Hand-over note: folding camera drone

I visited a toy retailer who wants a small quadcopter with a camera for first-time pilots of 14 and over. They will fly it in living rooms and, on calm dry days, in the garden. Customers should be able to carry it in a bag with the propellers on and unfold it by hand.

What they need:
- 100,000 a year, in white with lime accents.
- Open, without guards: no more than 350 x 350 mm.
- Folded, with propellers and battery fitted: it must go into their retail tray, whose pocket is 190 x 160 mm and 50 mm deep.
- Ready to fly: no more than 150 g.
- 8 minutes of hover on a charge. Rated hover power is 14 W from a 3.7 V pack, which is charged outside the aircraft.
- A live 720p picture, looking forward, and control out to 80 m in the 2.4 GHz band.
- It holds its height and its place over a floor when the pilot lets go of the sticks.
- The battery is changed by hand without tools. It must not connect upside down, and fingers must not reach the cell.
- If a propeller is blocked, all power to the rotors stops within half a second.
- It survives a 1 m drop on to a wooden floor.
- Their existing guards must plug in from below at each rotor. Each guard has two pegs, 1.6 mm thick and 8.4 mm apart, on a line 8.2 mm outboard of the rotor's axis.

The maker is a plastic toy moulder with a hand assembly line. Two limits from its tool shop: moulds with slides must stay the exception, and its presses don't reliably fill large walls thinner than 1 mm.

The handset, charger and guards are separate products.

## Design

**Hover time from a small pack**

Hover time decides most of this aircraft. At 14 W, 8 minutes takes about 1.87 Wh, and a 3.7 V, 500 mAh cell holds 1.85 Wh. A larger cell adds mass that the rotors must lift, so I look for efficiency first.

For a given lift, ideal rotor power falls as the diameter grows. Four rotors on a 164 mm square, each 148 mm across, span 164 + 148 = 312 mm, inside the 350 mm limit, with 16 mm between neighbouring tip circles. The simple alternative is a propeller of about 75 mm straight on the motor's shaft. It would need roughly twice the power, and the cell would last about 4 minutes.

The large propeller needs 4.8 mN m in hover and 7.5 mN m at full speed. An 8 x 16 mm coreless motor gives 0.9 mN m at 1.2 A and 1.4 mN m at 1.8 A, so it can't drive it directly. With 9 and 54 teeth and 90% efficiency, 0.9 x 6 x 0.9 = 4.86 mN m and 1.4 x 6 x 0.9 = 7.56 mN m. Both pass by only about 1%, on an assumed efficiency and at 110 g. At the 126 g tallied below, hover takes 4.8 x 126 / 110 = 5.5 mN m, and so more than 1.2 A. The gears' loss and the motor's heat must be worked out before release, and a stronger motor fitted if they don't allow it. At 4,300 rpm the motor turns at 25,800 rpm. Lift goes with speed squared, so full lift is (4,300 / 3,500)² = 1.5 times hover lift.

The gears are module 0.3: a nylon pinion on an acetal wheel 16.6 mm across. The rotor shaft is hardened 420 stainless, in two bought sintered bronze bushes, one below the gear and one above. The gear's hub carries the lift into the upper bush. The motor stands beside the shaft, in a leg that is also the landing gear.

**Folding into the tray**

Fixed arms lose at once: even without propellers the pods span about 188 mm, and the pocket is 160 mm wide. Arms that fold down lose too, because an arm reaches 57 mm past its pivot and the pocket is 50 mm deep. So the arms swing level, on vertical posts at x = ±46 and y = ±55.5 mm, with 45 mm from post to rotor.

The front arms fold 140° rearward and the rear arms 120° forward. If both folded 140°, the rotor axes on one side would end 23.5 mm apart, and since each pod reaches about 12 mm past its axis, the pods would collide. With unequal angles the front pod tucks into the waist and the rear one stops outside it. Folded, with the blades laid nearly lengthwise, the aircraft measures about 170 x 145 mm. The caps are the highest point, at 48 mm.

A lock button would add pieces to each joint. I use a leaf of 301 stainless, 0.35 mm thick, that presses into a notch in the post at each end of travel. I estimate 25 mN m to leave the notch, before friction, against the rotor's 7.5 mN m reaction. Each notch lies 5° past its stop, so the spring holds the arm against the stop.

For a hard landing I take ten times the weight on one leg, about 12.4 N. At 35.5 mm from the post that is 440 N mm. Spread over the hub's 7.9 mm height, it puts about 56 N on each end of the post. The post is therefore moulded in the lower half of the shoulder and located at its top by a spigot of the upper half, with a screw through both.

**Shells, arms and colour**

At 100,000 a year, nearly every plastic piece is injection moulded. The housings are ABS, which is stiff and takes tapping screws. Their large walls are 1 to 1.1 mm, about as thin as the presses fill. Shells, shoulders, arms and battery case all split at one level seam, 22 mm above the ground, so bosses, posts and slots lie in the line of draw. Only the nose bezel and the propeller caps need slides.

The lime comes from separate mouldings: one cover across both front shoulders, a tray under each, and the battery case. Four pins and two screws tie each tray to the belly.

An arm is two half-boxes. Three 1.4 mm screws hold them together, and a toothed rib along the middle stops them sliding on each other when the arm bends. The motor is pressed between five ribs in the leg. The cooling slots run out at the leg's lower end, where a soft TPE foot closes them, so they need no slides. Two holes beyond the gear's edge take the guard's pegs.

The propellers are polypropylene, which bends when it strikes something. Their edges are 0.7 mm thick so that they fill.

**Battery, boards and wires**

A belly hatch would need a door and a latch of its own. Instead the cased battery slides in from the tail on two rails, and a sprung catch in its floor hooks behind the shell's sill. The catch's pad and barb fill their windows to 0.2 mm, so no finger reaches the cell. The cell has 0.9 mm above it to swell.

The catch's leaf lies 1.5 mm under the cell. A hard push could bring it against the cell, which could damage it and start a fire. Two pegs on the case's floor therefore pass through the leaf, and their heads stop it once the barb has risen 0.85 mm. The barb clears the sill at 0.7 mm. At the stop, the leaf's tip is still about 0.5 mm from the cell. These heads are formed hot over a steel fork 0.85 mm thick, which is then drawn out.

The connector sits 0.5 mm above the middle of the case, so an upturned battery presents its socket 1 mm too low. Two lips on the bay's end wall reach 3.7 mm past the blade tips. They hold the nose down to within 0.3 mm before it meets the blades, so it can't be tipped on to them.

The receiver board lies over the bay. It carries the radio, the inertial sensor and a barometer for height. A flow sensor looks down through the belly to hold position. The camera looks out of the nose, 12° down, and its Wi-Fi module has a slotted box between the front shoulders. Two 31 mm wire aerials are a quarter wave at 2.4 GHz.

A blocked motor would draw 4.6 A, and the arm plugs carry 2 A. Each motor therefore has a current shunt. The processor limits it to 1.8 A, and stops all four if one stays at that limit on short pulses, as a blocked one does, for 0.3 s. Each arm's four leads pass round the post with a loop of slack for the fold, then through two forks that keep them off the screw bosses and out of the battery bay.

**Assembly and service**

The trays, flow sensor, Wi-Fi box and end wall go into the lower shell. The board follows, and its battery connector drops into the end wall's notch. Finished arms are set on their posts and plugged in, then the nose goes in. The upper shell, with the button and shoulder cover already screwed under it, closes the stack, and its screws go in from below. Propellers, caps and battery come last. A propeller is changed by levering off its cap and removing one screw. An arm is changed by opening the shell and pulling one plug.

**Check against the brief**

- Open size: met, 312 x 312 mm against 350 x 350 mm.
- Tray: met, about 170 x 145 x 48 mm against 190 x 160 x 50 mm, but only if the user folds the front arms first and lays the blades lengthwise. I expect under 1 mm between nested blades.
- Unfolding by hand: met, as I estimate 45 mN m with friction, or 1 N at the rotor. Whether arms and blades stay folded in a bag is to be tried.
- Mass: my tally is about 126 g, or 133 g with the larger cell below, against 150 g, to be confirmed by weighing.
- 14 W and 8 minutes: missed on the present tally. The drive is sized for 110 g, where 1.85 Wh / 14 W is 7.9 minutes. At 126 g, power rises to about 14 x (126 / 110)^1.5 = 17 W, and hover falls to about 6.5 minutes. The walls that the presses need cost this mass. The lift reserve also drops from 1.5 to about 1.3, which suits calm air only. Before release, the cell must grow to about 700 mAh, and the battery case with it: some 5 g of cell and 2 g of case make 133 g and about 18.6 W, and 2.59 Wh / 18.6 W is 8.4 minutes. That takes the whole charge, and 8 minutes would leave only about 4% of it, while the lift reserve falls to about 1.2, and further as the voltage sags, and the centre of mass moves back. So the usable charge at 5 A and the lift at the lowest voltage must be worked out, cell and motor sized by them, and the result shown by hovering until the cell is empty. It still misses 14 W, so I ask the buyer whether about 19 W in hover is acceptable.
- 720p picture: the camera module is rated for it; the link is to be tested.
- 80 m range and holding place and height: to be tested.
- Battery: no tools, no upside-down contact and no access to the cell: met by the geometry: an upturned socket is 1 mm too low and can rise only 0.3 mm, and the gaps round the catch are 0.2 mm.
- Blocked propeller: set to 0.3 s against 0.5 s, to be tested.
- 1 m drop: to be tested. The 12 N landing case doesn't cover it, so the fall's load on leg and post must be worked out first.
- Guards: the sockets are at the given places; their grip is to be tried. A peg that reaches up to the gear would pass only 0.1 mm from it, so I ask the buyer how long the pegs are.
- Slides and walls: met for the housings, with two sliding tools and no large wall under 1 mm. The propeller blades thin to 0.9 mm at the tip, so their filling is to be tested.

Other weak spots: the gears run dry and unsealed, so lint and grit will wear them. Their life is to be found by running them in dust, and the pod's openings screened if it is short. There are 51 screws, which is a lot of hand work. The heads that keep the battery's catch off the cell are small, and their tops lie only 0.15 mm under it. A head that is formed too high, or that rises as the floor bends, would press on the cell. So the heads' height is to be gauged before the cell goes in, and hard pushes on the catch's pad and on its barb are to be tested before release. The model still lacks the larger cell with its larger case. At the same width and thickness, that cell is about 16 mm longer and covers the catch's root, which a post of the lid now backs, so another hold for the root has to be worked out. The centre of mass is about 3 mm behind the rotors' middle, so the rear motors work slightly harder.

design.py (build123d, millimetres) builds the pieces and their assembly, and ends with product, the parts list, where each made piece names the folder of its shop programs. Its other words: bodies: what moves as one, the first standing still; joins: how the copies of a body hold; joints: a tree, each at 0 in the pose drawn; after: joints that move first; holds_by: the pair that keeps a setting, or hand, or load; stops: copies that meet at the end of a range; couples: gears, screws, belts and cables; followers: pushed along until they touch; cables: drawn only; order: each copy with the way it comes from, and how far; show: about six seconds of the product at work; comes_out: pulls right out; bends: pressed aside as the other moves; limbs: a latch, tab or flap that bends as part of its piece; yearly: how many are made in a year; spec: the ratings, loads, sizes and flows of such a product; drives: what moves each axis; tools: tool points with their payload; balances: it walks, flies, swims or balances. Part 1 of 3:

FILE: design.py
"""Folding camera quadcopter: four geared brushed rotors on folding arms, a nose camera and a slide-in battery."""

import functools
import math

from build123d import *


# ---- Layout. The nose points to -y. An arm has its own frame: u from the pivot outward, v toward the side it folds to.
SEAM = 22  # height of the seam of shells, shoulders, arms and battery
WALL, BACK_WALL, ARM_WALL = 1.1, 1.05, 1.1
GAP = 0.2  # between mouldings that lie side by side or one in the other
CRUSH = 0.09  # by which ribs and flats are smaller than the motor or bush that is pressed between them
DRAFT, BOSS_DRAFT = 1.5, 0.7  # degrees
PIVOT_X, PIVOT_Y = 46, 55.5
ARM_ANGLE, ARM_LENGTH = 36.5, 45
FOLD_FRONT, FOLD_REAR = 140, 120

# ---- Fuselage rows: y, half width at the seam, crown z, then (x, z) of the side's edge, of the shoulder's root and of the crown's edge
BACK = [(-76, 9.8, 33.6, 9.5, 26.8, 8.1, 30.4, 5.9, 32.8), (-70, 11.3, 35.1, 11, 27.4, 9.5, 31.4, 7, 34.2), (-64, 12.6, 36.4, 12.2, 28, 10.8, 32.3, 8.2, 35.4),
        (-52, 13.5, 38.4, 13.2, 28.8, 12, 33.6, 9.5, 37.4), (-40, 14, 39.8, 13.7, 29.4, 12.6, 34.6, 10.2, 38.8), (-25, 15.4, 41, 15, 29.8, 13.8, 35.4, 11.3, 40),
        (-12, 17.8, 41.6, 17.3, 30, 15.7, 35.6, 12.7, 40.6), (0, 19.9, 41.8, 19.3, 30, 17.4, 35.6, 14, 40.8), (10, 22.8, 41.7, 22.2, 30.2, 19.4, 34.8, 15.2, 40.9),
        (20, 29.8, 41.3, 29.2, 30.4, 22.8, 32.6, 16.6, 40.8), (30, 37.2, 40.5, 36.6, 30.2, 26, 31.6, 18, 40), (40, 45.4, 39.2, 44.8, 29.8, 28, 31, 18.4, 38.4),
        (52, 57, 36.6, 56.4, 29.2, 30, 30.5, 18.6, 35.4), (68, 73, 31.6, 72.4, 28.2, 35, 29.4, 20, 31)]
BELLY = [(-76, 9.8, 14.4, 9.4, 19, 7.4, 16.7, 5, 15), (-70, 11.3, 13.1, 10.9, 18.6, 8.6, 15.8, 5.8, 13.7), (-64, 12.6, 12.2, 12.1, 18.1, 10, 15.1, 7, 12.8),
         (-52, 13.5, 11.2, 13, 17.7, 11.2, 14.2, 8.2, 11.7), (-40, 14, 11, 13.5, 17.5, 11.8, 13.9, 8.8, 11.4), (-25, 15.4, 11, 14.9, 17.3, 13.1, 13.6, 10, 11.3),
         (-12, 17.8, 11, 17.2, 17.2, 15.3, 13.5, 11.8, 11.3), (0, 19.9, 11, 19.3, 17, 17.1, 13.4, 13.4, 11.3), (10, 22.8, 11, 22.2, 16.6, 19, 13.6, 14.6, 11.3),
         (20, 29.8, 11, 29.3, 16.2, 22, 14.4, 16, 11.3), (30, 37.2, 11.1, 36.8, 16, 25, 14.9, 17, 11.4), (40, 45.4, 11.3, 45, 16, 28, 15.2, 18, 11.6),
         (52, 57, 11.8, 56.6, 16, 31, 15.6, 19, 12.1), (68, 73, 13.4, 72.6, 16.2, 36, 15.9, 20, 13.6)]
TAIL = [(0, 48.2), (9, 49), (18, 52.4), (30, 58.6), (45, 65.8), (56, 71.2)]  # trailing edge in plan
TAIL_WALL, TAIL_EDGE = 1.5, 2
NOSE_Y, NOSE_Z, NOSE_TILT = -69.6, 23, 12  # the camera looks a little down
CHIN_Y, CHIN_L, CHIN_W = -66, 13, 8.4
CHEEK_TOP = [(-80, 6), (-72, 7.2), (-66.5, 7.8), (-63.5, 4.6), (-60.5, 1), (-55, -1.4), (-46, -3.6)]  # y, and where the seam's 45 degree face meets x = 0
CHEEK_BOTTOM = [(-69, 23), (-63, 18.4), (-58, 16.2), (-48, 16.2)]  # y, z

# ---- Front shoulder rows: x, leading y, trailing y, top z at both edges, underside z
SHOULDER = [(0, -50, -5.2, 32, 32.4, 15.6), (14, -52, -5.4, 31.8, 32.4, 15.6), (18, -53.3, -5.8, 31.7, 32.2, 15.6), (21, -54.4, -8.8, 31.6, 32, 15.6),
            (26, -56.5, -17.4, 31.3, 31.6, 15.7), (34, -60.5, -28.2, 30.6, 31, 15.8), (46, -67.1, -40.6, 29.2, 30.2, 16), (60, -75.2, -54.4, 27.6, 29, 16.2)]
TRAY_Z = SHOULDER[0][5]
NOSE_WAY = 11.8  # half the opening between the shoulders behind the camera
TIP = [(3.4, -13), (8.7, 0.5), (4.8, 13)]  # arc of a shoulder's tip, in u and v
SLOT_Z0, SLOT_Z1 = 17.8, 26.2  # the opening that an arm swings in
FRONT_SLOT, REAR_SLOT = ((57, -51.5), (31.2, -24.7)), ((57, 52), (40, 33.5))

# ---- Arm rows: u, half width, top z, underside z, how round the section is (0 a beam, 1 a dome)
HEEL_U = 1
ARM = [(HEEL_U, 9.5, 25.3, 18.7, 0), (8, 9, 25.3, 18.7, 0), (22, 7.5, 25.3, 18.7, 0), (29, 6.9, 25.6, 18.7, 0.1), (34, 7.2, 26.4, 18.4, 0.45), (39, 9.3, 27.5, 17.8, 0.85), (42, 10.4, 27.9, 17.5, 1)]
POD_R, POD_END, POD_TOP, POD_BOTTOM = 10.7, 12.5, 28, 17.4
HUB_R, HUB_Z0, HUB_Z1 = 7.5, 18, 25.9
MODULE, PINION_TEETH, GEAR_TEETH, SHIFT, MESH_PLAY = 0.3, 9, 54, 0.35, 0.04
MOTOR_U = ARM_LENGTH - MODULE * (PINION_TEETH + GEAR_TEETH) / 2 - MESH_PLAY
FOOT_H, FOOT_R, FOOT_BORE = 1.2, 5.75, 4.8
# Leg rows: z, reach inboard and outboard of the motor, half width
LEG = [(FOOT_H, FOOT_R, FOOT_R, FOOT_R), (3.4, 6, 6, 5.9), (6, 6.2, 6.5, 6.05), (9, 6.4, 7.7, 6.15), (12, 6.6, 10.2, 6.25), (15, 6.9, 13.6, 6.35), (18, 7.2, 16.6, 6.45), (20.6, 7.4, 18, 6.5)]

# ---- Propeller rows: radius, leading edge (across, z), trailing edge (across, z), thickness
BLADE = [(4, 3.2, 43.2, -3.6, 40.4, 1.6), (13, 5.2, 43.6, -7.9, 38.6, 1.4), (21, 6.6, 44, -11.8, 36.9, 1.25), (25, 7, 44.2, -12.7, 36.5, 1.2), (31, 7.1, 44.3, -12, 36.9, 1.15),
         (50, 6.2, 44.4, -8.8, 39.3, 1.05), (69, 5.2, 44.4, -5.7, 41.6, 0.95), (72.5, 4.9, 44.3, -5, 42, 0.9), (74, 3.6, 44.1, -3.6, 42.3, 0.9)]
BLADE_CAMBER = 0.05  # as a share of the chord
BLADE_EDGE = 0.7  # so that they fill
PROP_HUB_D, PROP_STEM_D, PROP_Z0, PROP_HUB_Z, PROP_Z1 = 10, 6.6, 31.2, 38.8, 44
CAP_D, CAP_TOP = 9.2, 48
PROP_SEAT_Z, PROP_RECESS_D, PROP_RECESS_Z = 40.6, 7.4, 41.8
BEAD_Z, BEAD_H, PRY_W, PRY_DEPTH = 42.6, 0.17, 2, 0.5  # the ring that keeps a cap on, and the notches to lever it off
PROP_ANGLES = (64, 127, 122.5, 57)

# ---- Openings in the covers
VENTS, VENT_PITCH, VENT_WIDTH, VENT_SLANT = 7, 3.2, 1.1, 29
VENT_X, VENT_Y, VENT_LENGTHS = 14.2, 15.6, (7.5, 10.5)
HOLE_FIRST, HOLE_ACROSS, HOLE_ALONG = (33.1, -53.8), (-4.43, 1.98), (-1.89, 3.39)  # the shoulders' perforation
HOLE_ROWS = {-2: (5, 6), -1: (2, 8), 0: (0, 8), 1: (0, 6), 2: (0, 4), 3: (0, 2), 4: (0, 0)}
HOLE_SMALL, HOLE_MEDIUM, HOLE_LARGE = 1.1, 1.4, 1.8  # three sizes of pin for the graded holes
POD_HOLES, POD_HOLE_D, POD_SLOT = [(32.6, 4.1), (36.2, 4.9), (40, 5.9)], 1.5, (33, 6.5, 1.1)
LEG_SLOTS, LEG_SLOT_W, LEG_SLOT_TOP, FOOT_HOLE_D = (65, 128), 1.6, 10.8, 6.8
LEG_VENT_U, LEG_VENT_W, LEG_VENT_Z, SCOOP_R, SCOOP_W, SCOOP_TOP = 27.2, 6, 16.4, 6.2, 4.4, 11.5  # the window at the leg's root, and the hollow in its web
POD_SLIT_ANGLE, POD_SLIT_W, POD_SLIT_H = -21, 3, 0.9
GUARD_SOCKET, GUARD_SOCKET_D, POD_DRAIN, POD_DRAIN_D = (53.2, 4.2), 1.6, (41.6, 7.3), 1.8
BUTTON_Y, BUTTON_L, BUTTON_W, BUTTON_TOP = 1, 15.4, 3.4, 42.2
BUTTON_COLLAR_Z, BUTTON_FLANGE_Z, BUTTON_TRAVEL = 39.4, 38.9, 0.25
SPRING_W, SPRING_T, SPRING_Y, SPRING_Z, EYE_Y, EYE_D = 3, 1, 10.2, 35.8, 20.5, 4.4  # the button's spring, whose eye is screwed under the upper shell
FLOW_Y, FLOW_RING_D, FLOW_WINDOW_D, FLOW_BARREL_D, FLOW_Z, BELLY_Z = -2.6, 14.5, 4.2, 5.6, 15, 11
BEZEL_RIM = (11.8, 12.4, 11.8, 11.4, 11.7, 11.3, 10.5)  # radii at each 30 degrees from the top down
FLOW_BOARD_W, FLOW_BOARD_L, FLOW_SEAT_Z, SENSOR_PLAY = 12, 10, 12.3, 0.1  # ribs keep both sensors square to the airframe within 1 degree
BROW_DEPTH, BEZEL_RING_R = 1.2, 10
BEZEL_DEPTH, BEZEL_FACE_R, BEZEL_NECK_R, BEZEL_FLANGE_R, BEZEL_GROOVE, BEZEL_FLAT = 4, 7.2, 8.3, 9.2, 2.6, 6
LENS_D, LENS_FRONT, LENS_BACK, WINDOW_D, WINDOW_T, WINDOW_RISE = 8, 2.5, -3, 9, 1.05, 0.35
CAMERA_BASE, CAMERA_KEY_Y, CAMERA_KEY_H = 8.5, 3, 1.8

# ---- Screws and bosses
SCREW_D, SMALL_SCREW_D, PILOT, BOSS_D, SPACER_D, WELL_D, WELL_BORE, SEAT_Z = 1.7, 1.4, 0.8, 3.5, 4.1, 5.6, 3.5, 17.7
SHELL_SCREWS = [(6.6, -59.5), (25.3, 20.4), (18.3, 47)]
PIVOT_RING_D, PIVOT_RING_Z = 6.3, 16.4
SHOULDER_SCREWS, SHOULDER_DRAIN = [(21.1, -51), (19.6, -14.3)], (19.8, -37)
CORNER_SCREW_FRONT, CORNER_SCREW_REAR = (-5.6, -8.8), (-6.8, -8)  # u, v of the open arm
STOP_SCREW_FRONT, STOP_SCREW_REAR = (25.8, 10.9), (15.5, 12.1)  # u, v of the folded arm
COVER_SCREW, COVER_PAD_Z0, COVER_PAD_Z1 = (4.5, -41), 30.7, 33
BRIDGE_RIBS, BRIDGE_RIB_Z = (-45.6, -33.9), 28.6  # under the bridge between the shoulders
ARM_SCREWS, ARM_SPIGOT_D = [(7.2, 20), (23.6, 20), (55.1, 20.3)], 2.8  # u of each, and the z of its seat; the first lies inside the shoulder
SPINE_W, TEETH_U, TOOTH_L, TOOTH_H = 1.2, (9.9, 17.7), 3.2, 1.5  # the toothed rib that makes one beam of an arm's halves
SHELL_TABS = [(16, 0.5, 10), (28.4, 26, -37), (25.8, 52.6, 117)]  # x, y, heading of the ribs that locate the seam
TRAY_SCREWS, TRAY_SEAT_Z, TRAY_CUP_D = [(9.3, -48.8), (12.6, -13.4)], 18.6, 5.8  # their bosses, tied across the belly, take a shoulder's pull in a hard landing
TRAY_PINS, TRAY_PIN_D, TRAY_RIM_Z = [(11, -43.5 + 4.4 * k) for k in range(4)], 2, 17.8
SHOULDER_TABS = [(29.6, -54.6, -117), (24.4, -21, 35)]

# ---- Fold joint: post, detent spring and wire way
POST_D, POST_PLAY, SPIGOT_D, POST_SOCKET_Z, POST_FOOT_D, POST_FOOT_Z = 6.2, 0.3, 3.5, 23.7, 22, 17.65
BORE_SHIFT = 0.1  # the spring pulls the hub's bore against the post
NOTCH_FLOOR, NOTCH_R, NOTCH_LEAD = 2.67, 2, 5  # each notch lies some degrees past its stop, so that the spring presses the arm to the stop
LEAF_T, LEAF_H, LEAF_L, LEAF_U, LEAF_Z, LEAF_R, LEAF_ANGLE, LEAF_FLANK = 0.35, 3.3, 15.8, 3.35, 19.9, 1.4, 35, 0.4  # 25 mN m, and about 45 with friction
LEAF_SEAT, LEAF_KEEPER = 7.2, 6.5  # v of the leaf's seats, and of the ribs that keep it on them
WAY_U, WAY_R, WAY_W, WAY_FROM, WAY_TO = 6.6, 5.2, 2, 55, 155
WIRE_GRIP_U, WIRE_GRIP_V, WIRE_GRIP_W, WIRE_GRIP_Z, SADDLE_Z = 8.8, 4.26, 1.4, 23.2, 23.8
# an arm's wires through the shoulder (x, y, z): a loop of slack for the fold, then two forks
IN_FRONT = [(39.6, -50, 27), (34, -51.5, 26.8), (29, -48.5, 26.2), (27.6, -43.5, 25.6), (23.5, -39.6, 25.2), (15.6, -32.4, 25.2), (9, -24.8, 28.6), (6.8, -17.5, 32.4)]
IN_REAR = [(39.6, 50, 27), (35, 53, 27), (30.5, 51, 26.8), (28.8, 46.2, 26.6), (24.6, 41.8, 27.6), (17.4, 40.8, 30.4), (11.6, 42.6, 32), (7.4, 40.4, 32.6)]
FORKS, FORK_W, FORK_DEPTH = (4, 5), 3.8, 2.4  # the points that they stand at

# ---- Rotor drive
MOTOR_D, MOTOR_L, MOTOR_Z, MOTOR_SHAFT_D = 8, 16, 3, 1
MOTOR_RIBS, MOTOR_RIB_Z, MOTOR_KEEPER = (0, 97, -97, 155, -155), 18, (MOTOR_U - 1.1, 3.1)
PINION_HUB_D, PINION_HUB_Z, PINION_Z, PINION_H, MOTOR_SHAFT_Z = 3.7, 19.5, 21, 3.6, 23.8
GEAR_Z, GEAR_H, GEAR_HUB_D, GEAR_THRUST_D, GEAR_SPOKES, BACKLASH = 21.7, 2, 4.8, 3.9, 6, 0.05
SHAFT_Z0, SHAFT_COLLAR_Z, SHAFT_SEAT_Z0, SHAFT_SEAT_Z1, SHAFT_TIP_Z, SHAFT_Z1 = 16.3, 18.65, 19.45, 25.2, 28.6, 34.4
JOURNAL_D, SHAFT_COLLAR_D, SHAFT_SEAT_D, SHAFT_TIP_D, SHAFT_PRESS = 1.97, 3, 2.1, 1.8, 0.04
BUSH_BORE, BUSH_D, BUSH_L, BUSH_Z0, BUSH_Z1, BUSH_BOSS_D, END_FLOAT = 2, 4, 2, 16.5, 25.8, 6.4, 0.15
COLLAR_Z, SLEEVE_D, SLEEVE_Z, SLEEVE_FLATS, SLEEVE_FLAT_Z = 28.8, 4.5, 29.3, 3.4, 36

# ---- Lamps, the same in all four arms
LAMP_U, LAMP_V, LAMP_SLANT, LAMP_L, LAMP_H = 13.6, -8.4, 6.1, 15, 2.4
LAMP_BOARD_L, LAMP_BOARD_H, LAMP_BOARD_V, LAMP_BOARD_Z, LAMP_PAD, LAMP_FLANGE_T = 14, 4, 3.6, 20, 4.4, 1

# ---- Battery
BAT_W, BAT_Y0, BAT_Z0, BAT_Z1, BAT_WALL, BAT_PLAY = 29, 7.2, 14, 27.6, 1, 0.25
BAT_LEAD_L, BAT_LEAD_H = 3, 1  # the ramp on its nose
GRIP_W, GRIP_Y0, GRIP_Y1, GRIP_TOP, GRIP_R = 35, 40, 67.5, 31.4, 7
CATCH_PAD_Y, CATCH_PAD_W, CATCH_PAD_L, CATCH_PAD_H = 53, 6.4, 4, 0.6
CATCH_W, CATCH_T, CATCH_ROOT, CATCH_END, CATCH_PEG, CATCH_PEG_D, CATCH_SWING = 12, 1.2, 61.8, 64.8, (4.1, 63.1), 1.4, 3
STAKE_D, STAKE_H, STAKE_R = 2.6, 0.7, 0.4  # the heads that hold the catch's root down on the case's floor
BARB_Y, BARB_W, BARB_L, BARB_H = 46.1, 8, 2.8, 0.7
CATCH_STOP, CATCH_STOP_LIFT, CATCH_STOP_H = (CATCH_PEG[0], BARB_Y + STAKE_D / 2), 0.85, 0.5  # heads that stop the leaf under the cell, after the barb has cleared the sill
CELL_W, CELL_L, CELL_T, CELL_Y, CELL_Z, CELL_LEAD_X = 25, 42, 8, 14.7, 17.7, 9.7  # an 802540 with its protection board, and 0.9 over it to swell
PLUG_W, PLUG_H, PLUG_Z, PLUG_PITCH = 10, 5, 21.3, 5  # above the bay's middle, so that an upturned battery can't connect
BAFFLE_W, BAFFLE_Y, BAFFLE_Z, PLUG_Y, RAIL_X = 27, 4.3, 14.4, 2.1, 9
LIP_L, LIP_T, LIP_LEAD, LIP_DRAFT = 10, 1.2, 0.4, 0.5  # the baffle's lips hold the battery's nose down on the rails before it reaches the blades
BED_X, BED_BARS = 9, (20, 27, 34, 41)

# ---- Boards
BOARD_T, BOARD_Z = 0.8, 29
BOARD_OUTLINE, BOARD_SCREWS = [(14.2, -11), (16.2, 5), (20.2, 12.4), (20.2, 32), (15, 37.2), (15, 44.5)], [(17.6, 15.4), (17.6, 29.6)]  # its tail roofs the battery bay
BOARD_HOLE_D, SWITCH_Y, SWITCH_H = 2, 2.1, 3.8
SOCKET_X, SOCKET_FRONT_Y, SOCKET_REAR_Y = 6.8, -10.3, 34.3
BOX_W, BOX_Y0, BOX_Y1, BOX_Z0, BOX_Z1, BOX_EAR = 17.2, -46.1, -16.1, 13.9, 17.8, 3
WIFI_W, WIFI_L, WIFI_Z = 14.4, 27, 16
AERIAL_PAD, BAROMETER = (-14.2, 6.6), (12.4, 18.4)


# ---------------------------------------------------------------- Lofted skins
def even(rows, count):
    """Rows at even steps, on curves that pass through the given ones and never overshoot them."""
    steps = [math.hypot(b[0] - a[0], 0.7 * max(abs(v - u) for u, v in zip(a[1:], b[1:]))) for a, b in zip(rows, rows[1:])]
    rates = [[(v - u) / h for u, v in zip(a, b)] for a, b, h in zip(rows, rows[1:], steps)]
    slopes = [rates[0], *([2 * p * q / (p + q) if p * q > 0 else 0 for p, q in zip(a, b)] for a, b in zip(rates, rates[1:])), rates[-1]]
    out = []
    for i in range(count):
        s, k = i * sum(steps) / (count - 1), 0
        while k < len(steps) - 1 and s > steps[k]:
            s, k = s - steps[k], k + 1
        t, h = s / steps[k], steps[k]
        out.append([(1 + 2 * t) * (1 - t) ** 2 * a + t * (1 - t) ** 2 * h * p + t * t * (3 - 2 * t) * b + t * t * (t - 1) * h * q
                    for a, b, p, q in zip(rows[k], rows[k + 1], slopes[k], slopes[k + 1])])
    return out


def curve(points):
    """A smooth curve inside its control polygon."""
    spans = len(points) - 3
    return Edge.make_bspline(points, [0] * 3 + [k / spans for k in range(spans + 1)] + [1] * 3, 3)


def ring(points):
    """A smooth closed curve inside its control polygon."""
    before, first, after = points[-1], points[0], points[1]
    start = (before + first * 4 + after) / 6
    return Wire([curve([start, (first * 2 + after) / 3, *points[1:], (first * 2 + before) / 3, start])])


def arch(points):
    return Wire([curve(points), Edge.make_line(points[-1], points[0])])


def skin(net, along, side, wall):
    """The half body above (side 1) or below (-1) the seam, lofted through control polygons. With wall, the room inside, which reaches past the seam."""
    along, sections = Vector(along), []
    for i, row in enumerate(net):
        middle, points = (row[0] + row[-1]) / 2, []
        for j, p in enumerate(row):
            ways = [(b - a).normalized() for a, b in zip(row[max(j - 1, 0):j + 1], row[max(j - 1, 0) + 1:j + 2])]
            tangent = sum(ways, Vector()).normalized()
            inward = tangent.cross(along)
            inward *= math.copysign(1, inward.dot(middle - p))
            run = net[min(i + 1, len(net) - 1)][j] - net[max(i - 1, 0)][j]
            points.append(p + inward * wall * math.hypot(1, run.dot(inward) / run.dot(along)) / math.sqrt(tangent.dot(ways[0])))
        for j in (0, -1):
            points[j] = Vector(points[j].X, points[j].Y, SEAM - side * (0.5 if wall else 0))
        sections.append(arch(points))
    return Solid.make_loft(sections)


def lean(z, degrees=DRAFT):
    return abs(z - SEAM) * math.tan(math.radians(degrees))


@functools.cache
def fuselage(side, wall=0.0):
    """Spine and rear shoulders in one loft, before nose and tail are trimmed."""
    net = []
    for y, w, crown, xe, ze, xr, zr, xc, zc in even(BACK if side > 0 else BELLY, 26):
        knee, f = SEAM + 0.55 * (ze - SEAM), 5 / (math.hypot(xe - xr, ze - zr) + 6)
        half = [(w, SEAM), (w - lean(knee), knee), (xe, ze), (xe + f * (xr - xe), ze + f * (zr - ze)), (xr, zr), (xc, zc), (0.45 * xc, crown)]
        net.append([Vector(x, y, z) for x, z in half + [(-x, z) for x, z in half[::-1]]])
    return skin(net, (0, 1, 0), side, wall)


@functools.cache
def shoulder(side, wall=0.0):
    """The front shoulder on the +x side, before its tip is trimmed."""
    net = []
    for x, y0, y1, top0, top1, under in even(SHOULDER, 22):
        z0, z1, crown = (top0, top1, 0.5) if side > 0 else (under, under, -0.1)
        k0, k1 = SEAM + 0.55 * (z0 - SEAM), SEAM + 0.6 * (z1 - SEAM)
        points = [(y0, SEAM), (y0 + lean(k0, 2), k0), (y0 + 0.5, z0 - crown), (y0 + (4.5 if side > 0 else 2.6), z0), ((y0 + y1) / 2, (z0 + z1) / 2 + crown),
                  (y1 - 5, z1), (y1 - 0.6, z1 - crown), (y1 - lean(k1, 3), k1), (y1, SEAM)]
        net.append([Vector(x, y, z) for y, z in points])
    return skin(net, (1, 0, 0), side, wall)


@functools.cache
def beam(side, wall=0.0):
    """An arm's beam and gear pod."""
    rows = [(u + wall * (u == HEEL_U), w - wall * (1 + 0.1 * full), (top - SEAM if side > 0 else SEAM - under) - wall, full) for u, w, top, under, full in ARM]
    for a in (0, 15, 30, 45, 60, 72, 82):
        c, s = math.cos(math.radians(a)), math.sin(math.radians(a))
        rows.append((ARM_LENGTH + (POD_END - wall) * s, (POD_R - wall) * c, ((POD_TOP - SEAM if side > 0 else SEAM - POD_BOTTOM) - wall) * c ** 0.6, 1))
    sections = []
    for u, w, h, full in even(rows, 30):
        edge = 2.4 - wall
        half = [(w, -0.5 if wall else 0), (w - 0.03 * h, (0.5 - 0.1 * full) * h), (w - 0.15 * (1 - full) - 0.16 * w * full, (0.93 - 0.13 * full) * h), ((w - edge) * (1 - full) + 0.36 * w * full, h)]
        sections.append(arch([Vector(u, v, SEAM + side * z) for v, z in half + [(-v, z) for v, z in half[::-1]]]))
    return Solid.make_loft(sections)


@functools.cache
def leg(wall=0.0):
    """The motor's leg and the web that runs from it out under the gear."""
    sections = []
    for z, inboard, outboard, w in even(LEG, 12):
        slant = 1 + 0.5 * math.sin(math.pi * z / 30) ** 2
        u0, u1, r = MOTOR_U - inboard + wall, MOTOR_U + outboard - wall * slant, w - wall
        side = [(u0 + 0.216 * r, 0.784 * r), (u0 + r + 0.15 * (u1 - u0 - 2 * r), 1.108 * r), (u1 - 0.216 * r, 0.784 * r)]  # a circle's polygon, drawn out to an egg's
        egg = [(u0 - 0.108 * r, 0), *side, (u1 + 0.108 * r, 0), *((u, -v) for u, v in side[::-1])]
        sections.append(ring([Vector(u, v, z + (wall / 2 if z > 20 else 0)) for u, v in egg]))
    return Solid.make_loft(sections)


def blade_section(r, y0, z0, y1, z1, thick):
    lead, trail = Vector(r, y0, z0), Vector(r, y1, z1)
    middle = lead + (trail - lead) * 0.42 + Vector(0, 0, BLADE_CAMBER * (y0 - y1))
    up, edge = Vector(0, 0, thick / 2 * (trail - lead).length / (y0 - y1)), Vector(0, 0, BLADE_EDGE / 2)
    top, bottom = [lead + edge, middle + up, trail + edge], [trail - edge, middle - up, lead - edge]
    return Wire([Edge.make_spline(top, parameters=[0, 0.42, 1]), Edge.make_line(top[-1], bottom[0]), Edge.make_spline(bottom, parameters=[0, 0.58, 1]), Edge.make_line(bottom[-1], top[0])])


@functools.cache
def blade():
    """One blade along +x, for turning anticlockwise."""
    return Solid.make_loft([blade_section(*row) for row in even(BLADE, 28)])


# ---------------------------------------------------------------- Places and cutting tools
def arm_place(sx, sy):
    return Location((sx * PIVOT_X, sy * PIVOT_Y, 0), math.degrees(math.atan2(sy * math.sin(math.radians(ARM_ANGLE)), sx * math.cos(math.radians(ARM_ANGLE)))))


def plan(u, v, sy, fold=0):
    """x and y of a point of the arm on the +x side, front (sy -1) or rear (1), folded by so many degrees."""
    p = Vector(u, v).rotate(Axis.Z, fold - ARM_ANGLE)
    return PIVOT_X + p.X, sy * (PIVOT_Y - p.Y)


def both(*shapes):
    """The shapes and their mirror images on the other side."""
    return [*shapes, *(s.mirror(Plane.YZ) for s in shapes)]


def block(x0, x1, y0, y1, z0, z1):
    return Solid.make_box(x1 - x0, y1 - y0, z1 - z0, Plane((x0, y0, z0)))


def prism(points, way):
    return Solid.extrude(Face(Wire.make_polygon(points)), way)


NOSE = Plane((0, NOSE_Y, NOSE_Z), x_dir=(1, 0, 0), z_dir=Vector(0, -1, 0).rotate(Axis.X, NOSE_TILT))


def ahead(back=0.0):
    """All that lies in front of the shells' nose."""
    return NOSE.location * block(-30, 30, -30, 30, -back, 30)


def behind(side, inset=0.0, draft=DRAFT):
    """All that lies behind the drafted trailing edge."""
    def outline(z):
        shift = inset + lean(z, draft) * (1 if side * (z - SEAM) > 0 else -1)
        half = [Vector(x, y - shift * (1.1 if x > 10 else 1), z) for x, y in TAIL]
        points = [Vector(-p.X, p.Y, z) for p in half[:0:-1]] + half
        return Wire([Edge.make_spline(points, parameters=[p.X for p in points]), *Wire.make_polygon([points[-1], (TAIL[-1][0], 90, z), (-TAIL[-1][0], 90, z), points[0]], close=False).edges()])
    return Solid.make_loft([outline(SEAM - 2 * side), outline(SEAM + 24 * side)], True)


def past_tip(side, sy, inset=0.0):
    """All that lies past the drafted tip of the shoulder on the +x side."""
    def outline(z):
        shift = inset + (lean(z, 3) if side * (z - SEAM) > 0 else -lean(z, 3))
        a, b, c = (Vector(*plan(u - shift, v, sy), z) for u, v in TIP)
        return Wire([Edge.make_three_point_arc(a, b, c), *Wire.make_polygon([c, (*plan(45, 25, sy), z), (*plan(45, -25, sy), z), a], close=False).edges()])
    return Solid.make_loft([outline(SEAM - 2 * side), outline(SEAM + 14 * side)], True)


def arm_slot(sy, more=0.0):
    """The opening in the shoulder on the +x side: across the tip, and along the flank to a round end."""
    a, b = (Vector(*p, SEAM) for p in (REAR_SLOT if sy > 0 else FRONT_SLOT))
    way, high = (b - a).normalized(), SLOT_Z1 - SLOT_Z0 + 2 * more
    flank = Plane((a + b) / 2, x_dir=way, z_dir=way.cross(Vector(0, 0, 1)))
    with BuildPart() as slot:
        with BuildSketch(flank):
            SlotOverall((b - a).length + 2 * more, high)
        extrude(amount=3.2 + more, both=True)
        with BuildSketch(Plane.XY.offset(SLOT_Z0 - more)):
            Polygon(*[plan(u, v, sy) for u, v in ((HEEL_U - more, -14), (14, -14), (14, 13), (HEEL_U - more, 13))][::-sy], align=None)
        extrude(amount=high)
    return slot.part


def cheek_zone(side, more=0.0):
    """The part of the nose, on the +x side, that belongs to the front shoulders."""
    if side < 0:
        y1 = CHEEK_BOTTOM[-1][0]
        return prism([(6, y - more, z - more) for y, z in CHEEK_BOTTOM] + [(6, y1, CHEEK_BOTTOM[0][1])], (14, 0, 0))
    seam = [Vector(0, y, SEAM + q + 1.4 * more) for y, q in CHEEK_TOP]
    rim = Wire([Edge.make_spline(seam), *Wire.make_polygon([seam[-1], (0, seam[-1].Y, -5), (0, seam[0].Y, -5), seam[0]], close=False).edges()])
    return Solid.extrude(Face(rim), (22, 0, 22)) & block(1, 17, -79, -47, SEAM - 2, 38)


def peg(x, y, z0, z1, d, draft=BOSS_DRAFT):
    """A drafted pin, boss or hole that is d across at its tip, z1, and wider at its root, z0."""
    at = Plane((x, y, z0), z_dir=(0, 0, math.copysign(1, z1 - z0)))
    if not draft:
        return Solid.make_cylinder(d / 2, abs(z1 - z0), at)
    return Solid.make_cone(d / 2 + abs(z1 - z0) * math.tan(math.radians(draft)), d / 2, abs(z1 - z0), at)


def rib(x, y, heading, length, width, z0, z1, draft=BOSS_DRAFT):
    """A drafted rib from x, y along its heading, of that length and width at its tip, z1."""
    more, high = abs(z1 - z0) * math.tan(math.radians(draft)), abs(z1 - z0)
    way = Vector(1, 0).rotate(Axis.Z, heading)
    up = Vector(0, 0, math.copysign(1, z1 - z0))
    across = way.cross(up)
    at = Plane(Vector(x, y, z0) - way * more - across * (width / 2 + more), x_dir=way, z_dir=across)
    return Solid.make_wedge(length + 2 * more, high, width + 2 * more, more, more, length + more, width + more, at)


def slot_prism(x, y, heading, length, width, z0, z1):
    with BuildPart() as tool:
        with BuildSketch(Plane((x, y, z0))):
            SlotOverall(length, width, rotation=heading)
        extrude(amount=z1 - z0)
    return tool.part


def pairs(points):
    return [(sx * x, y) for x, y in points for sx in (1, -1)]


def joint_screws(sy):
    """The two screws beside a fold on the +x side: at the leading corner in front or the trailing one at the rear, and in the boss that stops the folded arm."""
    return [plan(*(CORNER_SCREW_REAR if sy > 0 else CORNER_SCREW_FRONT), sy), plan(*(STOP_SCREW_REAR if sy > 0 else STOP_SCREW_FRONT), sy, FOLD_REAR if sy > 0 else FOLD_FRONT)]


def stop_rib(sy):
    """The rib that the folded arm's flank meets."""
    (u, v), fold = (STOP_SCREW_REAR, FOLD_REAR) if sy > 0 else (STOP_SCREW_FRONT, FOLD_FRONT)
    flank = next(a[1] + (b[1] - a[1]) * (u - a[0]) / (b[0] - a[0]) for a, b in zip(ARM, ARM[1:]) if b[0] > u)
    return rib(*plan(u, v, sy, fold), -sy * (fold - ARM_ANGLE - 90), v - flank - 0.04, 1.2, 14.5, SEAM)


def heel_stop(side, sy):
    """The wall is thicker from the corner screw to the slot's end, where the open arm's heel meets it."""
    u = (CORNER_SCREW_REAR if sy > 0 else CORNER_SCREW_FRONT)[0]
    return rib(*plan(u, -HUB_R - 2.4, sy), sy * ARM_ANGLE, HEEL_U + GAP - u, 4, SEAM + 12 * side, SEAM)


def lower_bosses(points):
    return [p for x, y in points for p in (peg(x, y, 9, SEAT_Z + 1.1, WELL_D, 1), peg(x, y, SEAT_Z, SEAM, SPACER_D, 1))]


def screw_wells(points):
    """Counterbore and clearance hole for each screw that goes in from below."""
    return [p for x, y in points for p in (peg(x, y, 9, SEAT_Z, WELL_BORE, 1), peg(x, y, SEAM + 5, SEAT_Z - 0.5, SCREW_D + 0.2, 1))]


def pivot_ring(x, y, more=0.0):
    """The shallow counterbore round a pivot screw's well."""
    return peg(x, y, 9, PIVOT_RING_Z + more, PIVOT_RING_D + 2 * more, 1)


def pilot(x, y, z0, z1, d=SCREW_D):
    """The blind hole in which a screw forms its thread, from its mouth at z0."""
    way = math.copysign(1, z1 - z0)
    return peg(x, y, z0 - way, z1, round(PILOT * d - 0.1, 2)).fuse(peg(x, y, z0 - way * 0.1, z0 + way * 0.3, PILOT * d - 0.1, 35))


def seam_tabs(tabs):
    """Ribs on a lower half, each with a finger that stands inside the upper half's wall."""
    return [rib(x, y, a, 3.4, 1, 9, SEAM) for x, y, a in tabs], [rib(x, y, a, 1.9, 0.96, SEAM - 0.5, SEAM + 1.8) for x, y, a in tabs]


def notched_rib(x, y, heading, z0, floor, top):
    """A rib across the way of an arm's four wires, with a notch that pinches them and has a lead-in."""
    notch = [rib(-1, 0, 0, 2, WIRE_GRIP_W, top + 1, floor), rib(-1, 0, 0, 2, WIRE_GRIP_W - 0.1, top + 0.1, top - 0.35, 35)]
    return Location((x, y, 0), heading) * rib(0, -FORK_W / 2, 90, FORK_W, 1.1, z0, top).cut(*notch)


def wire_forks(route):
    """The forks on the +x side that keep an arm's wires off the screw bosses and out of the battery bay: whole, and what stands over the seam."""
    forks = []
    for k in FORKS:
        a, b, c = (Vector(p) for p in route[k - 1:k + 2])
        way = (b - a).normalized() + (c - b).normalized()
        forks.append(notched_rib(b.X, b.Y, math.degrees(math.atan2(way.Y, way.X)), 9, b.Z - 0.7, b.Z - 0.7 + FORK_DEPTH))
    return forks, [fork.split(Plane.XY.offset(SEAM - 1)) for fork in forks]


def pivot_post(sy):
    """The post that an arm turns on, with its thrust pad and the detent's two notches."""
    x, y = PIVOT_X, sy * PIVOT_Y
    with BuildPart() as post:
        add(peg(x, y, HUB_Z0 - 0.5, SLOT_Z1, POST_D - 0.1))
        chamfer(post.edges().sort_by(Axis.Z)[-1], 0.5)
        add([peg(*plan(NOTCH_FLOOR + NOTCH_R, 0, sy, fold), SLOT_Z1 + 1, LEAF_Z - 0.4, 2 * NOTCH_R - 0.04) for fold in (-NOTCH_LEAD, (FOLD_REAR if sy > 0 else FOLD_FRONT) + NOTCH_LEAD)], mode=Mode.SUBTRACT)
        add(peg(x, y, SLOT_Z1 + 1, POST_SOCKET_Z, SPIGOT_D + GAP), mode=Mode.SUBTRACT)
        add(peg(x, y, 16.8, HUB_Z0, 9))
    return post.part


def post_foot(sy):
    """The floor is thicker round a post."""
    return peg(PIVOT_X, sy * PIVOT_Y, 9, POST_FOOT_Z, POST_FOOT_D)


def pivot_boss(sy):
    """The upper half's boss over a post: a collar that keeps the hub down, and a spigot for the post's socket."""
    return [peg(PIVOT_X, sy * PIVOT_Y, 34, SLOT_Z1, 7.6), peg(PIVOT_X, sy * PIVOT_Y, SLOT_Z1 + 1, POST_SOCKET_Z + 0.1, SPIGOT_D)]


def battery_door(more=0.0):
    return block(-BAT_W / 2 - BAT_PLAY - more, BAT_W / 2 + BAT_PLAY + more, 42, 58, BAT_Z0 - more, BAT_Z1 + BAT_PLAY + more)


def shell_openings(side, more=0.0):
    """What is cut out of a fuselage half: the shoulders' windows, the cheeks, the arm slots and the battery's door."""
    return [*both(shoulder(side, -GAP - more), cheek_zone(side, GAP + more), arm_slot(1, more)), battery_door(more)]


def shell_room(side, share=1.0):
    return fuselage(side, (BACK_WALL if side > 0 else WALL) * share).cut(behind(side, TAIL_WALL * share), *both(past_tip(side, 1, WALL * share)))


def shell_body(side):
    trimmed = fuselage(side).cut(behind(side)).solid()
    tail = [e for e in trimmed.edges() if abs(e.position_at(0.5).X) < 1 and e.position_at(0.5).Y > 40 and abs(e.position_at(0.5).Z - SEAM) > 1]
    return trimmed.fillet(TAIL_EDGE, tail).cut(ahead(GAP if side > 0 else 0), *both(past_tip(side, 1)))


def nose_rib(side):
    """The rib that stands in the bezel's groove."""
    seat = NOSE.from_local_coords((0, side * (BEZEL_NECK_R + 0.05), 0.8 - BEZEL_GROOVE))
    return rib(-2.5, seat.Y - 0.05, 0, 5, 1.3, SEAM + 18 * side, seat.Z + 0.22 * side)


def lamp_place():
    """The middle of the lamp's window, x along the arm's wall and y into the arm."""
    return Location((LAMP_U, LAMP_V, 0), LAMP_SLANT)


def lamp_window(more=0.0):
    return lamp_place() * Pos(0, 0, SEAM) * Rot(90, 0, 0) * slot_prism(0, 0, 0, LAMP_L + GAP + 2 * more, LAMP_H + GAP + 2 * more, -1.6, 2)


def square_lead_in(place, width, length):
    """A 45 degree mouth for the tips of ribs that hold a board square. The tips lie in the plane, and the board comes from its -z."""
    with BuildPart() as mouth:
        with BuildSketch(place.offset(-0.1)):
            Rectangle(width + SENSOR_PLAY + 0.8, length + SENSOR_PLAY + 0.8)
        extrude(amount=0.5, taper=45)
    return mouth.part


def gear_outline(teeth, shift):
    """An involute spur gear's face, with a tooth on +x."""
    pitch, angle = MODULE * teeth / 2, math.radians(20)
    base, tip, root = pitch * math.cos(angle), pitch + MODULE * (1 + shift), pitch - MODULE * (1.25 - shift)
    involute = lambda r: math.tan(a := math.acos(min(base / r, 1))) - a
    half = lambda r: (MODULE * (math.pi / 2 + 2 * shift * math.tan(angle)) - BACKLASH / 2) / (2 * pitch) + involute(pitch) - involute(r)
    at = lambda r, a: Vector(r * math.cos(a), r * math.sin(a))
    radii, edges = (root, (root + tip) / 2, tip), []
    for k in range(teeth):
        a = 2 * math.pi * k / teeth
        rise, fall = [at(r, a - half(r)) for r in radii], [at(r, a + half(r)) for r in radii[::-1]]
        edges += [Edge.make_three_point_arc(*rise), Edge.make_line(rise[-1], fall[0]), Edge.make_three_point_arc(*fall),
                  Edge.make_line(fall[-1], at(root, a + 2 * math.pi / teeth - half(root)))]
    return Face(Wire(edges))


# ---------------------------------------------------------------- Fuselage
def shell_screws():
    return pairs(SHELL_SCREWS + joint_screws(1))


def shoulder_screws():
    return SHOULDER_SCREWS + joint_screws(-1)


@functools.cache
def make_upper_shell():
    collar = slot_prism(0, BUTTON_Y, 90, BUTTON_L + 2.8, BUTTON_W + 2.8, BUTTON_COLLAR_Z, 45)
    bosses = [*(peg(x, y, 45, SEAM, BOSS_D) for x, y in shell_screws()), *(peg(x, y, 45, COVER_PAD_Z1, BOSS_D) for x, y in pairs([COVER_SCREW])),
              *both(*pivot_boss(1), rib(*SHELL_SCREWS[1], -ARM_ANGLE, 4, 1.6, 45, SEAM)), collar, peg(0, EYE_Y, 45, SPRING_Z, BOSS_D), nose_rib(1)]
    vents = []
    for k in range(VENTS):
        length = VENT_LENGTHS[0] + (VENT_LENGTHS[1] - VENT_LENGTHS[0]) * k / (VENTS - 1)
        middle = Vector(VENT_X, VENT_Y + k * VENT_PITCH) + Vector(length / 2, 0).rotate(Axis.Z, VENT_SLANT)
        vents.append(slot_prism(middle.X, middle.Y, VENT_SLANT, length, VENT_WIDTH, 28, 45))
    with BuildPart() as shell:
        add(shell_body(1))
        add(shell_room(1).cut(*bosses, *both(heel_stop(1, 1))), mode=Mode.SUBTRACT)
        add([opening.cut(*bosses) for opening in shell_openings(1)], mode=Mode.SUBTRACT)
        add(both(*vents), mode=Mode.SUBTRACT)
        # the button's opening, with a bevel round it
        with BuildSketch(Plane((0, BUTTON_Y, BUTTON_COLLAR_Z - 1))):
            SlotOverall(BUTTON_L + 0.4, BUTTON_W + 0.4, rotation=90)
        extrude(amount=5, mode=Mode.SUBTRACT)
        with BuildSketch(Plane((0, BUTTON_Y, BUTTON_TOP))):
            SlotOverall(BUTTON_L + 3.4, BUTTON_W + 3.4, rotation=90)
        extrude(amount=-1.6, taper=45, mode=Mode.SUBTRACT)
        add([*(pilot(x, y, SEAM, 26.8) for x, y in shell_screws()), *(pilot(x, y, COVER_PAD_Z1, 37.6) for x, y in pairs([COVER_SCREW])),
             *(pilot(x, y, POST_SOCKET_Z + 0.1, 28.3) for x, y in pairs([(PIVOT_X, PIVOT_Y)])), pilot(0, EYE_Y, SPRING_Z, SPRING_Z + 4.5)], mode=Mode.SUBTRACT)
    return shell.part


def box_screws():
    return [(0, BOX_Y0 - BOX_EAR), (0, BOX_Y1 + BOX_EAR)]


@functools.cache
def make_lower_shell():
    (tabs, fingers), (forks, prongs) = seam_tabs(SHELL_TABS), wire_forks(IN_REAR)
    guide, under_tray = BAT_W / 2 + BAT_PLAY, TRAY_Z - 0.3
    bosses = lower_bosses(shell_screws())
    inside = [*bosses, *both(stop_rib(1), heel_stop(-1, 1), post_foot(1), *tabs, *forks), nose_rib(-1),
              peg(0, FLOW_Y, 9, FLOW_Z, FLOW_BARREL_D + 2.4), peg(0, FLOW_Y, 9, FLOW_SEAT_Z + 0.05, FLOW_RING_D + 1.5),
              *(peg(x, y, 9, TRAY_Z + 0.2, TRAY_PIN_D + 0.8) for x, y in pairs(TRAY_PINS)),
              *(peg(x, y, 9, under_tray, BOSS_D + 0.6) for x, y in pairs(TRAY_SCREWS)), *(rib(-x, y, 0, 2 * x, 1.1, 9, under_tray - 0.1) for x, y in TRAY_SCREWS),
              *both(rib(RAIL_X, BAT_Y0 + 2, 90, 40, 1.2, 9, BAT_Z0),  # the battery's rails
                    rib(BAFFLE_W / 2 - 1.2, BAFFLE_Y + WALL / 2, 0, 2.7, 4.2, 9, SEAM), rib(BAFFLE_W / 2, BAFFLE_Y + WALL / 2, 0, 6, 1.3, 9, SEAM),  # the baffle's posts
                    *(rib(guide, y, 0, x - guide, 1.2, 9, SEAM) for x, y in BOARD_SCREWS),
                    *(peg(x, y, 9, SEAM, BOSS_D + 0.2) for x, y in BOARD_SCREWS))]
    with BuildPart() as shell:
        add(shell_body(-1))
        add(rib(0, CHIN_Y, 90, CHIN_L, CHIN_W, BELLY_Z + 2.1, BELLY_Z + 0.3, 3))  # the skid under the camera
        add(shell_room(-1).cut(*inside), mode=Mode.SUBTRACT)
        add([opening.cut(*bosses[:4]) for opening in shell_openings(-1)], mode=Mode.SUBTRACT)
        add(both(pivot_post(1), *fingers, *prongs, *(peg(x, y, SEAM - 1, BOARD_Z, BOSS_D - 0.1) for x, y in BOARD_SCREWS)))
        add([peg(x, y, BELLY_Z + 0.8, BOX_Z1 - ARM_WALL, BOSS_D) for x, y in box_screws()])
        add([*(peg(x, y, TRAY_Z - 0.5, TRAY_RIM_Z, TRAY_PIN_D) for x, y in pairs(TRAY_PINS)), *(peg(x, y, TRAY_Z - 0.5, TRAY_SEAT_Z, BOSS_D) for x, y in pairs(TRAY_SCREWS))])
        add([*screw_wells(shell_screws() + pairs([(PIVOT_X, PIVOT_Y)])), *both(pivot_ring(PIVOT_X, PIVOT_Y))], mode=Mode.SUBTRACT)
        add([*(pilot(x, y, BOARD_Z, BOARD_Z - 5) for x, y in pairs(BOARD_SCREWS)), *(pilot(x, y, BOX_Z1 - ARM_WALL, 12.2) for x, y in box_screws()),
             *(pilot(x, y, TRAY_SEAT_Z, TRAY_SEAT_Z - 4.5) for x, y in pairs(TRAY_SCREWS))], mode=Mode.SUBTRACT)
        add(rib(-(BAFFLE_W + GAP) / 2, BAFFLE_Y + WALL / 2, 0, BAFFLE_W + GAP, WALL + GAP, SEAM + 1, BAFFLE_Z), mode=Mode.SUBTRACT)
        # the flow sensor's seat and window, in a shallow dish, and the four ribs that hold its board square
        add([peg(0, FLOW_Y, FLOW_Z + 1, FLOW_SEAT_Z, FLOW_BARREL_D + GAP, 0), peg(0, FLOW_Y, 9, FLOW_Z, FLOW_WINDOW_D, 0), peg(0, FLOW_Y, 9, BELLY_Z + 0.25, FLOW_RING_D, 10)], mode=Mode.SUBTRACT)
        add(both(*(rib((FLOW_BOARD_W + SENSOR_PLAY) / 2, FLOW_Y + way * (FLOW_BOARD_L / 2 - 1), 0, 2, 1, BELLY_Z + 0.8, FLOW_Z + 1.2) for way in (1, -1))))
        add(square_lead_in(Plane((0, FLOW_Y, FLOW_Z + 1.2), x_dir=(1, 0, 0), z_dir=(0, 0, -1)), FLOW_BOARD_W, FLOW_BOARD_L), mode=Mode.SUBTRACT)
    return shell.part


def cheek(side):
    return (fuselage(side) & cheek_zone(side)).cut(fuselage(side, WALL), ahead())


def shoulder_room(side, share=1.0):
    return shoulder(side, WALL * share).cut(past_tip(side, -1, WALL * share))


def cover_openings(more=0.0):
    """The shoulder cover's arm slot, and the room for the board's plugs."""
    board = prism([(x + more, y - more, 20) for x, y in ((-1, -33), (9.6, -33), (12, -20), (14.8, -12), (15.8, -3), (-1, -3))], (0, 0, 15))
    return [arm_slot(-1, more), board]


@functools.cache
def make_shoulder_cover():
    """Both front shoulders and the nose's cheeks, bridged under the upper shell."""
    holes = []
    for row, (first, last) in HOLE_ROWS.items():
        for k in range(first, last + 1):
            x, y = (o + row * a + k * b for o, a, b in zip(HOLE_FIRST, HOLE_ACROSS, HOLE_ALONG))
            holes.append(peg(x, y, 28, 34, HOLE_SMALL if k == last else HOLE_MEDIUM if row < 0 or row < 2 and k == first else HOLE_LARGE, 0))
    bosses = [*(rib(-1, y, 0, 14.6, 1.1, 36, BRIDGE_RIB_Z) for y in BRIDGE_RIBS), rib(*SHOULDER_SCREWS[0], -113, 4, 2.2, 36, SEAM),
              *(peg(x, y, 36, SEAM, BOSS_D) for x, y in shoulder_screws()), *pivot_boss(-1)]
    behind_camera = prism([(x, -56, z) for x, z in ((-1, 20), (NOSE_WAY + 0.9, 20), (NOSE_WAY + 0.6, 29), (NOSE_WAY, 31.2), (NOSE_WAY, 34), (-1, 34))], (0, 9.5, 0))
    with BuildPart() as cover:
        add(shoulder(1).cut(past_tip(1, -1), behind_camera))
        add(cheek(1))
        add(shoulder_room(1).cut(*bosses, heel_stop(1, -1)), mode=Mode.SUBTRACT)
        add([tool.cut(*bosses[-2:]) for tool in cover_openings()], mode=Mode.SUBTRACT)
        add(holes, mode=Mode.SUBTRACT)
        add([peg(*COVER_SCREW, COVER_PAD_Z1, COVER_PAD_Z0, WELL_D, 0), block(15.9, 17.4, -6.2, -4.6, SEAM, SEAM + 1.2)])  # screw pad, and a lug inside the shell's wall
        add([*(pilot(x, y, SEAM, 26.8) for x, y in shoulder_screws()), pilot(PIVOT_X, -PIVOT_Y, POST_SOCKET_Z + 0.1, 28.3), peg(*COVER_SCREW, 30, 34, SCREW_D + 0.25, 0)], mode=Mode.SUBTRACT)
        mirror(about=Plane.YZ)
    return cover.part


def corner_notch(more=0.0):
    """The corner screw's well touches the leading edge, and is opened to it."""
    return rib(*joint_screws(-1)[0], -118, 4, 2.8 + 2 * more, 9, SEAT_Z + more, 1)


def tray_edge(more=0.0):
    """What lies inboard of a shoulder tray."""
    return prism([(x + more, y, 10) for x, y in ((-1, -56), (NOSE_WAY, -56), (NOSE_WAY, -46.5), (8.9, -46.5), (8.9, -28), (11.2, -20), (11.2, -10), (15.4, -3), (-1, -3))], (0, 0, 15))


@functools.cache
def make_left_shoulder_tray():
    (tabs, fingers), (forks, prongs) = seam_tabs(SHOULDER_TABS), wire_forks(IN_FRONT)
    rim = rib(TRAY_PINS[0][0], -47, 90, 19, 4.6, 9, TRAY_RIM_Z)  # round the pins' holes
    cup_top, (cup_x, cup_y) = TRAY_SEAT_Z + WALL, TRAY_SCREWS[0]
    with BuildPart() as tray:
        add(shoulder(-1).cut(past_tip(-1, -1), tray_edge()))
        add(cheek(-1))
        add(shoulder_room(-1).cut(*lower_bosses(shoulder_screws()), stop_rib(-1), heel_stop(-1, -1), post_foot(-1), rim, *tabs, *forks), mode=Mode.SUBTRACT)
        add(arm_slot(-1), mode=Mode.SUBTRACT)
        add([pivot_post(-1), *fingers, *prongs])
        # two cups that are screwed down on the lower shell's bosses; a web ties the front one to the rim and the leading wall
        add([*(peg(x, y, TRAY_Z + 0.05, cup_top, TRAY_CUP_D) for x, y in TRAY_SCREWS), rib(cup_x + 2.6, cup_y - 2.1, 90, 5, 2.4, TRAY_Z + 0.9, cup_top - 0.1)])
        add([tool for x, y in TRAY_SCREWS for tool in (peg(x, y, 14, TRAY_SEAT_Z, BOSS_D + GAP), peg(x, y, 14, cup_top + 1, SCREW_D + 0.25, 0))], mode=Mode.SUBTRACT)
        add([*screw_wells([*shoulder_screws(), (PIVOT_X, -PIVOT_Y)]), pivot_ring(PIVOT_X, -PIVOT_Y), corner_notch(), peg(*SHOULDER_DRAIN, 14, 19, 2.2, 0)], mode=Mode.SUBTRACT)
        add([peg(x, y, 14, 19, TRAY_PIN_D + GAP, 0) for x, y in TRAY_PINS], mode=Mode.SUBTRACT)
    return tray.part


def make_right_shoulder_tray():
    with BuildPart() as tray:
        add(make_left_shoulder_tray())
        mirror(about=Plane.YZ, mode=Mode.REPLACE)
    return tray.part

def make_nose_bezel():
    """Its axis is z, out of the nose; y is up."""
    radii = BEZEL_RIM + BEZEL_RIM[-2:0:-1]
    with BuildPart() as bezel:
        for z, less in ((0, 0), (0.7, 0.08), (BROW_DEPTH, 0.4)):  # the brow, which follows the shells' outline
            with BuildSketch(Plane.XY.offset(z)):
                add(Face(ring([Vector(0, 1.047 * (r - less)).rotate(Axis.Z, 30 * k) for k, r in enumerate(radii)])))
        loft()
        with BuildSketch(Plane.XZ):  # the round ring before it
            with BuildLine():
                Bezier((BEZEL_RING_R, BROW_DEPTH), (BEZEL_RING_R - 0.3, BEZEL_DEPTH - 0.6), (BEZEL_FACE_R, BEZEL_DEPTH))
                Polyline((BEZEL_FACE_R, BEZEL_DEPTH), (0, BEZEL_DEPTH), (0, BROW_DEPTH), (BEZEL_RING_R, BROW_DEPTH))
            make_face()
        revolve(axis=Axis.Z)
        with BuildSketch(Plane.XZ):  # neck and flange, which the shells' ribs trap
            Polygon((0, 0), (0, -BEZEL_GROOVE - 1), (BEZEL_FLANGE_R, -BEZEL_GROOVE - 1), (BEZEL_FLANGE_R, -BEZEL_GROOVE), (BEZEL_NECK_R, -BEZEL_GROOVE), (BEZEL_NECK_R, 0), align=None)
        revolve(axis=Axis.Z)
        with BuildSketch():  # two flats, by which those ribs keep the bezel level
            Rectangle(BEZEL_FLAT, 2 * BEZEL_NECK_R + 0.1)
        extrude(amount=-BEZEL_GROOVE)
        bore, seat, tube = (LENS_D + GAP) / 2, (WINDOW_D + GAP) / 2, LENS_D / 2 + 1.2
        with BuildSketch(Plane.XZ):  # the lens's bore, the window's seat, and the cored ring behind
            Polygon((0, 5), (0, -5), (BEZEL_NECK_R - 1, -5), (BEZEL_NECK_R - 1.15, 1.8), (tube + 0.1, 1.8), (tube, LENS_BACK),
                    (bore + 0.3, LENS_BACK), (bore + 0.06, LENS_BACK + 0.3), (bore, LENS_FRONT),
                    (seat, LENS_FRONT), (seat, LENS_FRONT + 1), (BEZEL_FACE_R - 0.8, BEZEL_DEPTH - 0.25), (BEZEL_FACE_R - 0.5, BEZEL_DEPTH), (BEZEL_FACE_R - 0.5, 5), align=None)
        revolve(axis=Axis.Z, mode=Mode.SUBTRACT)
        # four ribs that hold the camera level by its square base
        key_z = LENS_BACK - CAMERA_KEY_H
        add(both(*(rib((CAMERA_BASE + SENSOR_PLAY) / 2, way * CAMERA_KEY_Y, 0, 2.7, 1, 2, key_z, 0.6) for way in (1, -1))))
        add(square_lead_in(Plane.XY.offset(key_z), CAMERA_BASE, CAMERA_BASE), mode=Mode.SUBTRACT)
    return bezel.part


def make_lens_window():
    """A shallow dome in front of the camera."""
    r = WINDOW_D / 2
    with BuildPart() as window:
        with BuildSketch(Plane.XZ):
            with BuildLine():
                TangentArc((0, WINDOW_RISE + WINDOW_T), (r, WINDOW_T - 0.1), tangent=(1, 0))
                Polyline((r, WINDOW_T - 0.1), (r, 0), (LENS_D / 2, 0))
                TangentArc((0, WINDOW_RISE), (LENS_D / 2, 0), tangent=(1, 0))
                Line((0, WINDOW_RISE), (0, WINDOW_RISE + WINDOW_T))
            make_face()
        revolve(axis=Axis.Z)
    return window.part


def make_power_button():
    flange, under = BUTTON_FLANGE_Z, BUTTON_FLANGE_Z - 1.2
    with BuildPart() as button:
        with BuildSketch(Plane((0, BUTTON_Y, flange))):
            SlotOverall(BUTTON_L, BUTTON_W, rotation=90)
        extrude(amount=BUTTON_TOP - flange, taper=1)
        fillet(button.edges().group_by(Axis.Z)[-1], 1.1)
        with BuildSketch(Plane((0, BUTTON_Y, flange))):
            SlotOverall(BUTTON_L + 2.4, BUTTON_W + 2.4, rotation=90)
        extrude(amount=under - flange)
        add([rib(0, BUTTON_Y + 2.5 * way, 90 * way, 3.8, 1.05, under - 0.1, BUTTON_TOP - 1.3) for way in (1, -1)], mode=Mode.SUBTRACT)
        add(peg(0, SWITCH_Y, flange - 0.5, BOARD_Z + BOARD_T + SWITCH_H, 2.2))
        with BuildSketch(Plane.YZ):  # the cranked spring
            Polygon((SPRING_Y - 2, flange), (SPRING_Y - 2, under), (SPRING_Y, under), (SPRING_Y + 0.1, SPRING_Z - SPRING_T), (EYE_Y, SPRING_Z - SPRING_T), (EYE_Y, SPRING_Z),
                    (SPRING_Y + SPRING_T + 0.1, SPRING_Z), (SPRING_Y + SPRING_T, flange), align=None)
        extrude(amount=SPRING_W / 2, both=True)
        add(peg(0, EYE_Y, SPRING_Z, SPRING_Z - SPRING_T, EYE_D, 0))
        add(peg(0, EYE_Y, SPRING_Z + 1, SPRING_Z - 2, SCREW_D + 0.2, 0), mode=Mode.SUBTRACT)
    return button.part


def make_baffle():
    """The battery bay's end wall: the connector drops into its notch, and two lips guide the battery's nose and prop the board. y of the piece is up."""
    with BuildPart() as baffle:
        with BuildSketch():
            with Locations((0, BAFFLE_Z)):
                Rectangle(BAFFLE_W, BOARD_Z - BAFFLE_Z, align=(Align.CENTER, Align.MIN))
            with Locations((0, PLUG_Z - PLUG_H / 2 - GAP)):
                Rectangle(PLUG_W + GAP, BOARD_Z, align=(Align.CENTER, Align.MIN), mode=Mode.SUBTRACT)
            chamfer([*vertices().group_by(Axis.Y)[0], *vertices().group_by(Axis.Y)[-1].sort_by(Axis.X)[1:3]], 0.5)
        extrude(amount=WALL)
        with BuildSketch():
            with Locations(*pairs([(RAIL_X, BOARD_Z - LIP_T / 2)])):
                Rectangle(5, LIP_T)
        extrude(amount=-LIP_L, taper=LIP_DRAFT)
        chamfer(baffle.edges().group_by(Axis.Z)[0].group_by(Axis.Y)[0], LIP_LEAD)
    return baffle.part


def make_wifi_box():
    middle, length = (BOX_Y0 + BOX_Y1) / 2, BOX_Y1 - BOX_Y0
    with BuildPart() as box:
        with BuildSketch(Plane((0, middle, BOX_Z1))):
            RectangleRounded(BOX_W, length, 1.6)
        extrude(amount=BOX_Z0 - BOX_Z1, taper=DRAFT)
        with BuildSketch(Plane((0, middle, BOX_Z1))):
            SlotCenterToCenter(length + 2 * BOX_EAR, 5.4, rotation=90)
            with Locations(*[(x, y - middle) for x, y in box_screws()]):
                Circle(SCREW_D / 2 + 0.125, mode=Mode.SUBTRACT)
        extrude(amount=-ARM_WALL)
        with BuildSketch(Plane((0, middle, BOX_Z1))):
            RectangleRounded(BOX_W - 2 * ARM_WALL, length - 2 * ARM_WALL, 0.6)
        extrude(amount=BOX_Z0 + ARM_WALL - BOX_Z1, taper=DRAFT, mode=Mode.SUBTRACT)
        add([rib(-BOX_W / 2 + 0.7, middle + y, 0, BOX_W - 1.4, 1, BOX_Z0 + 0.5, WIFI_Z) for y in (-10, 0, 10)])
        with BuildSketch(Plane((0, middle, BOX_Z0))):  # cooling slots
            with GridLocations(4.5, 10, 3, 2):
                SlotOverall(6, 1.6, rotation=90)
        extrude(amount=ARM_WALL, mode=Mode.SUBTRACT)
    return box.part
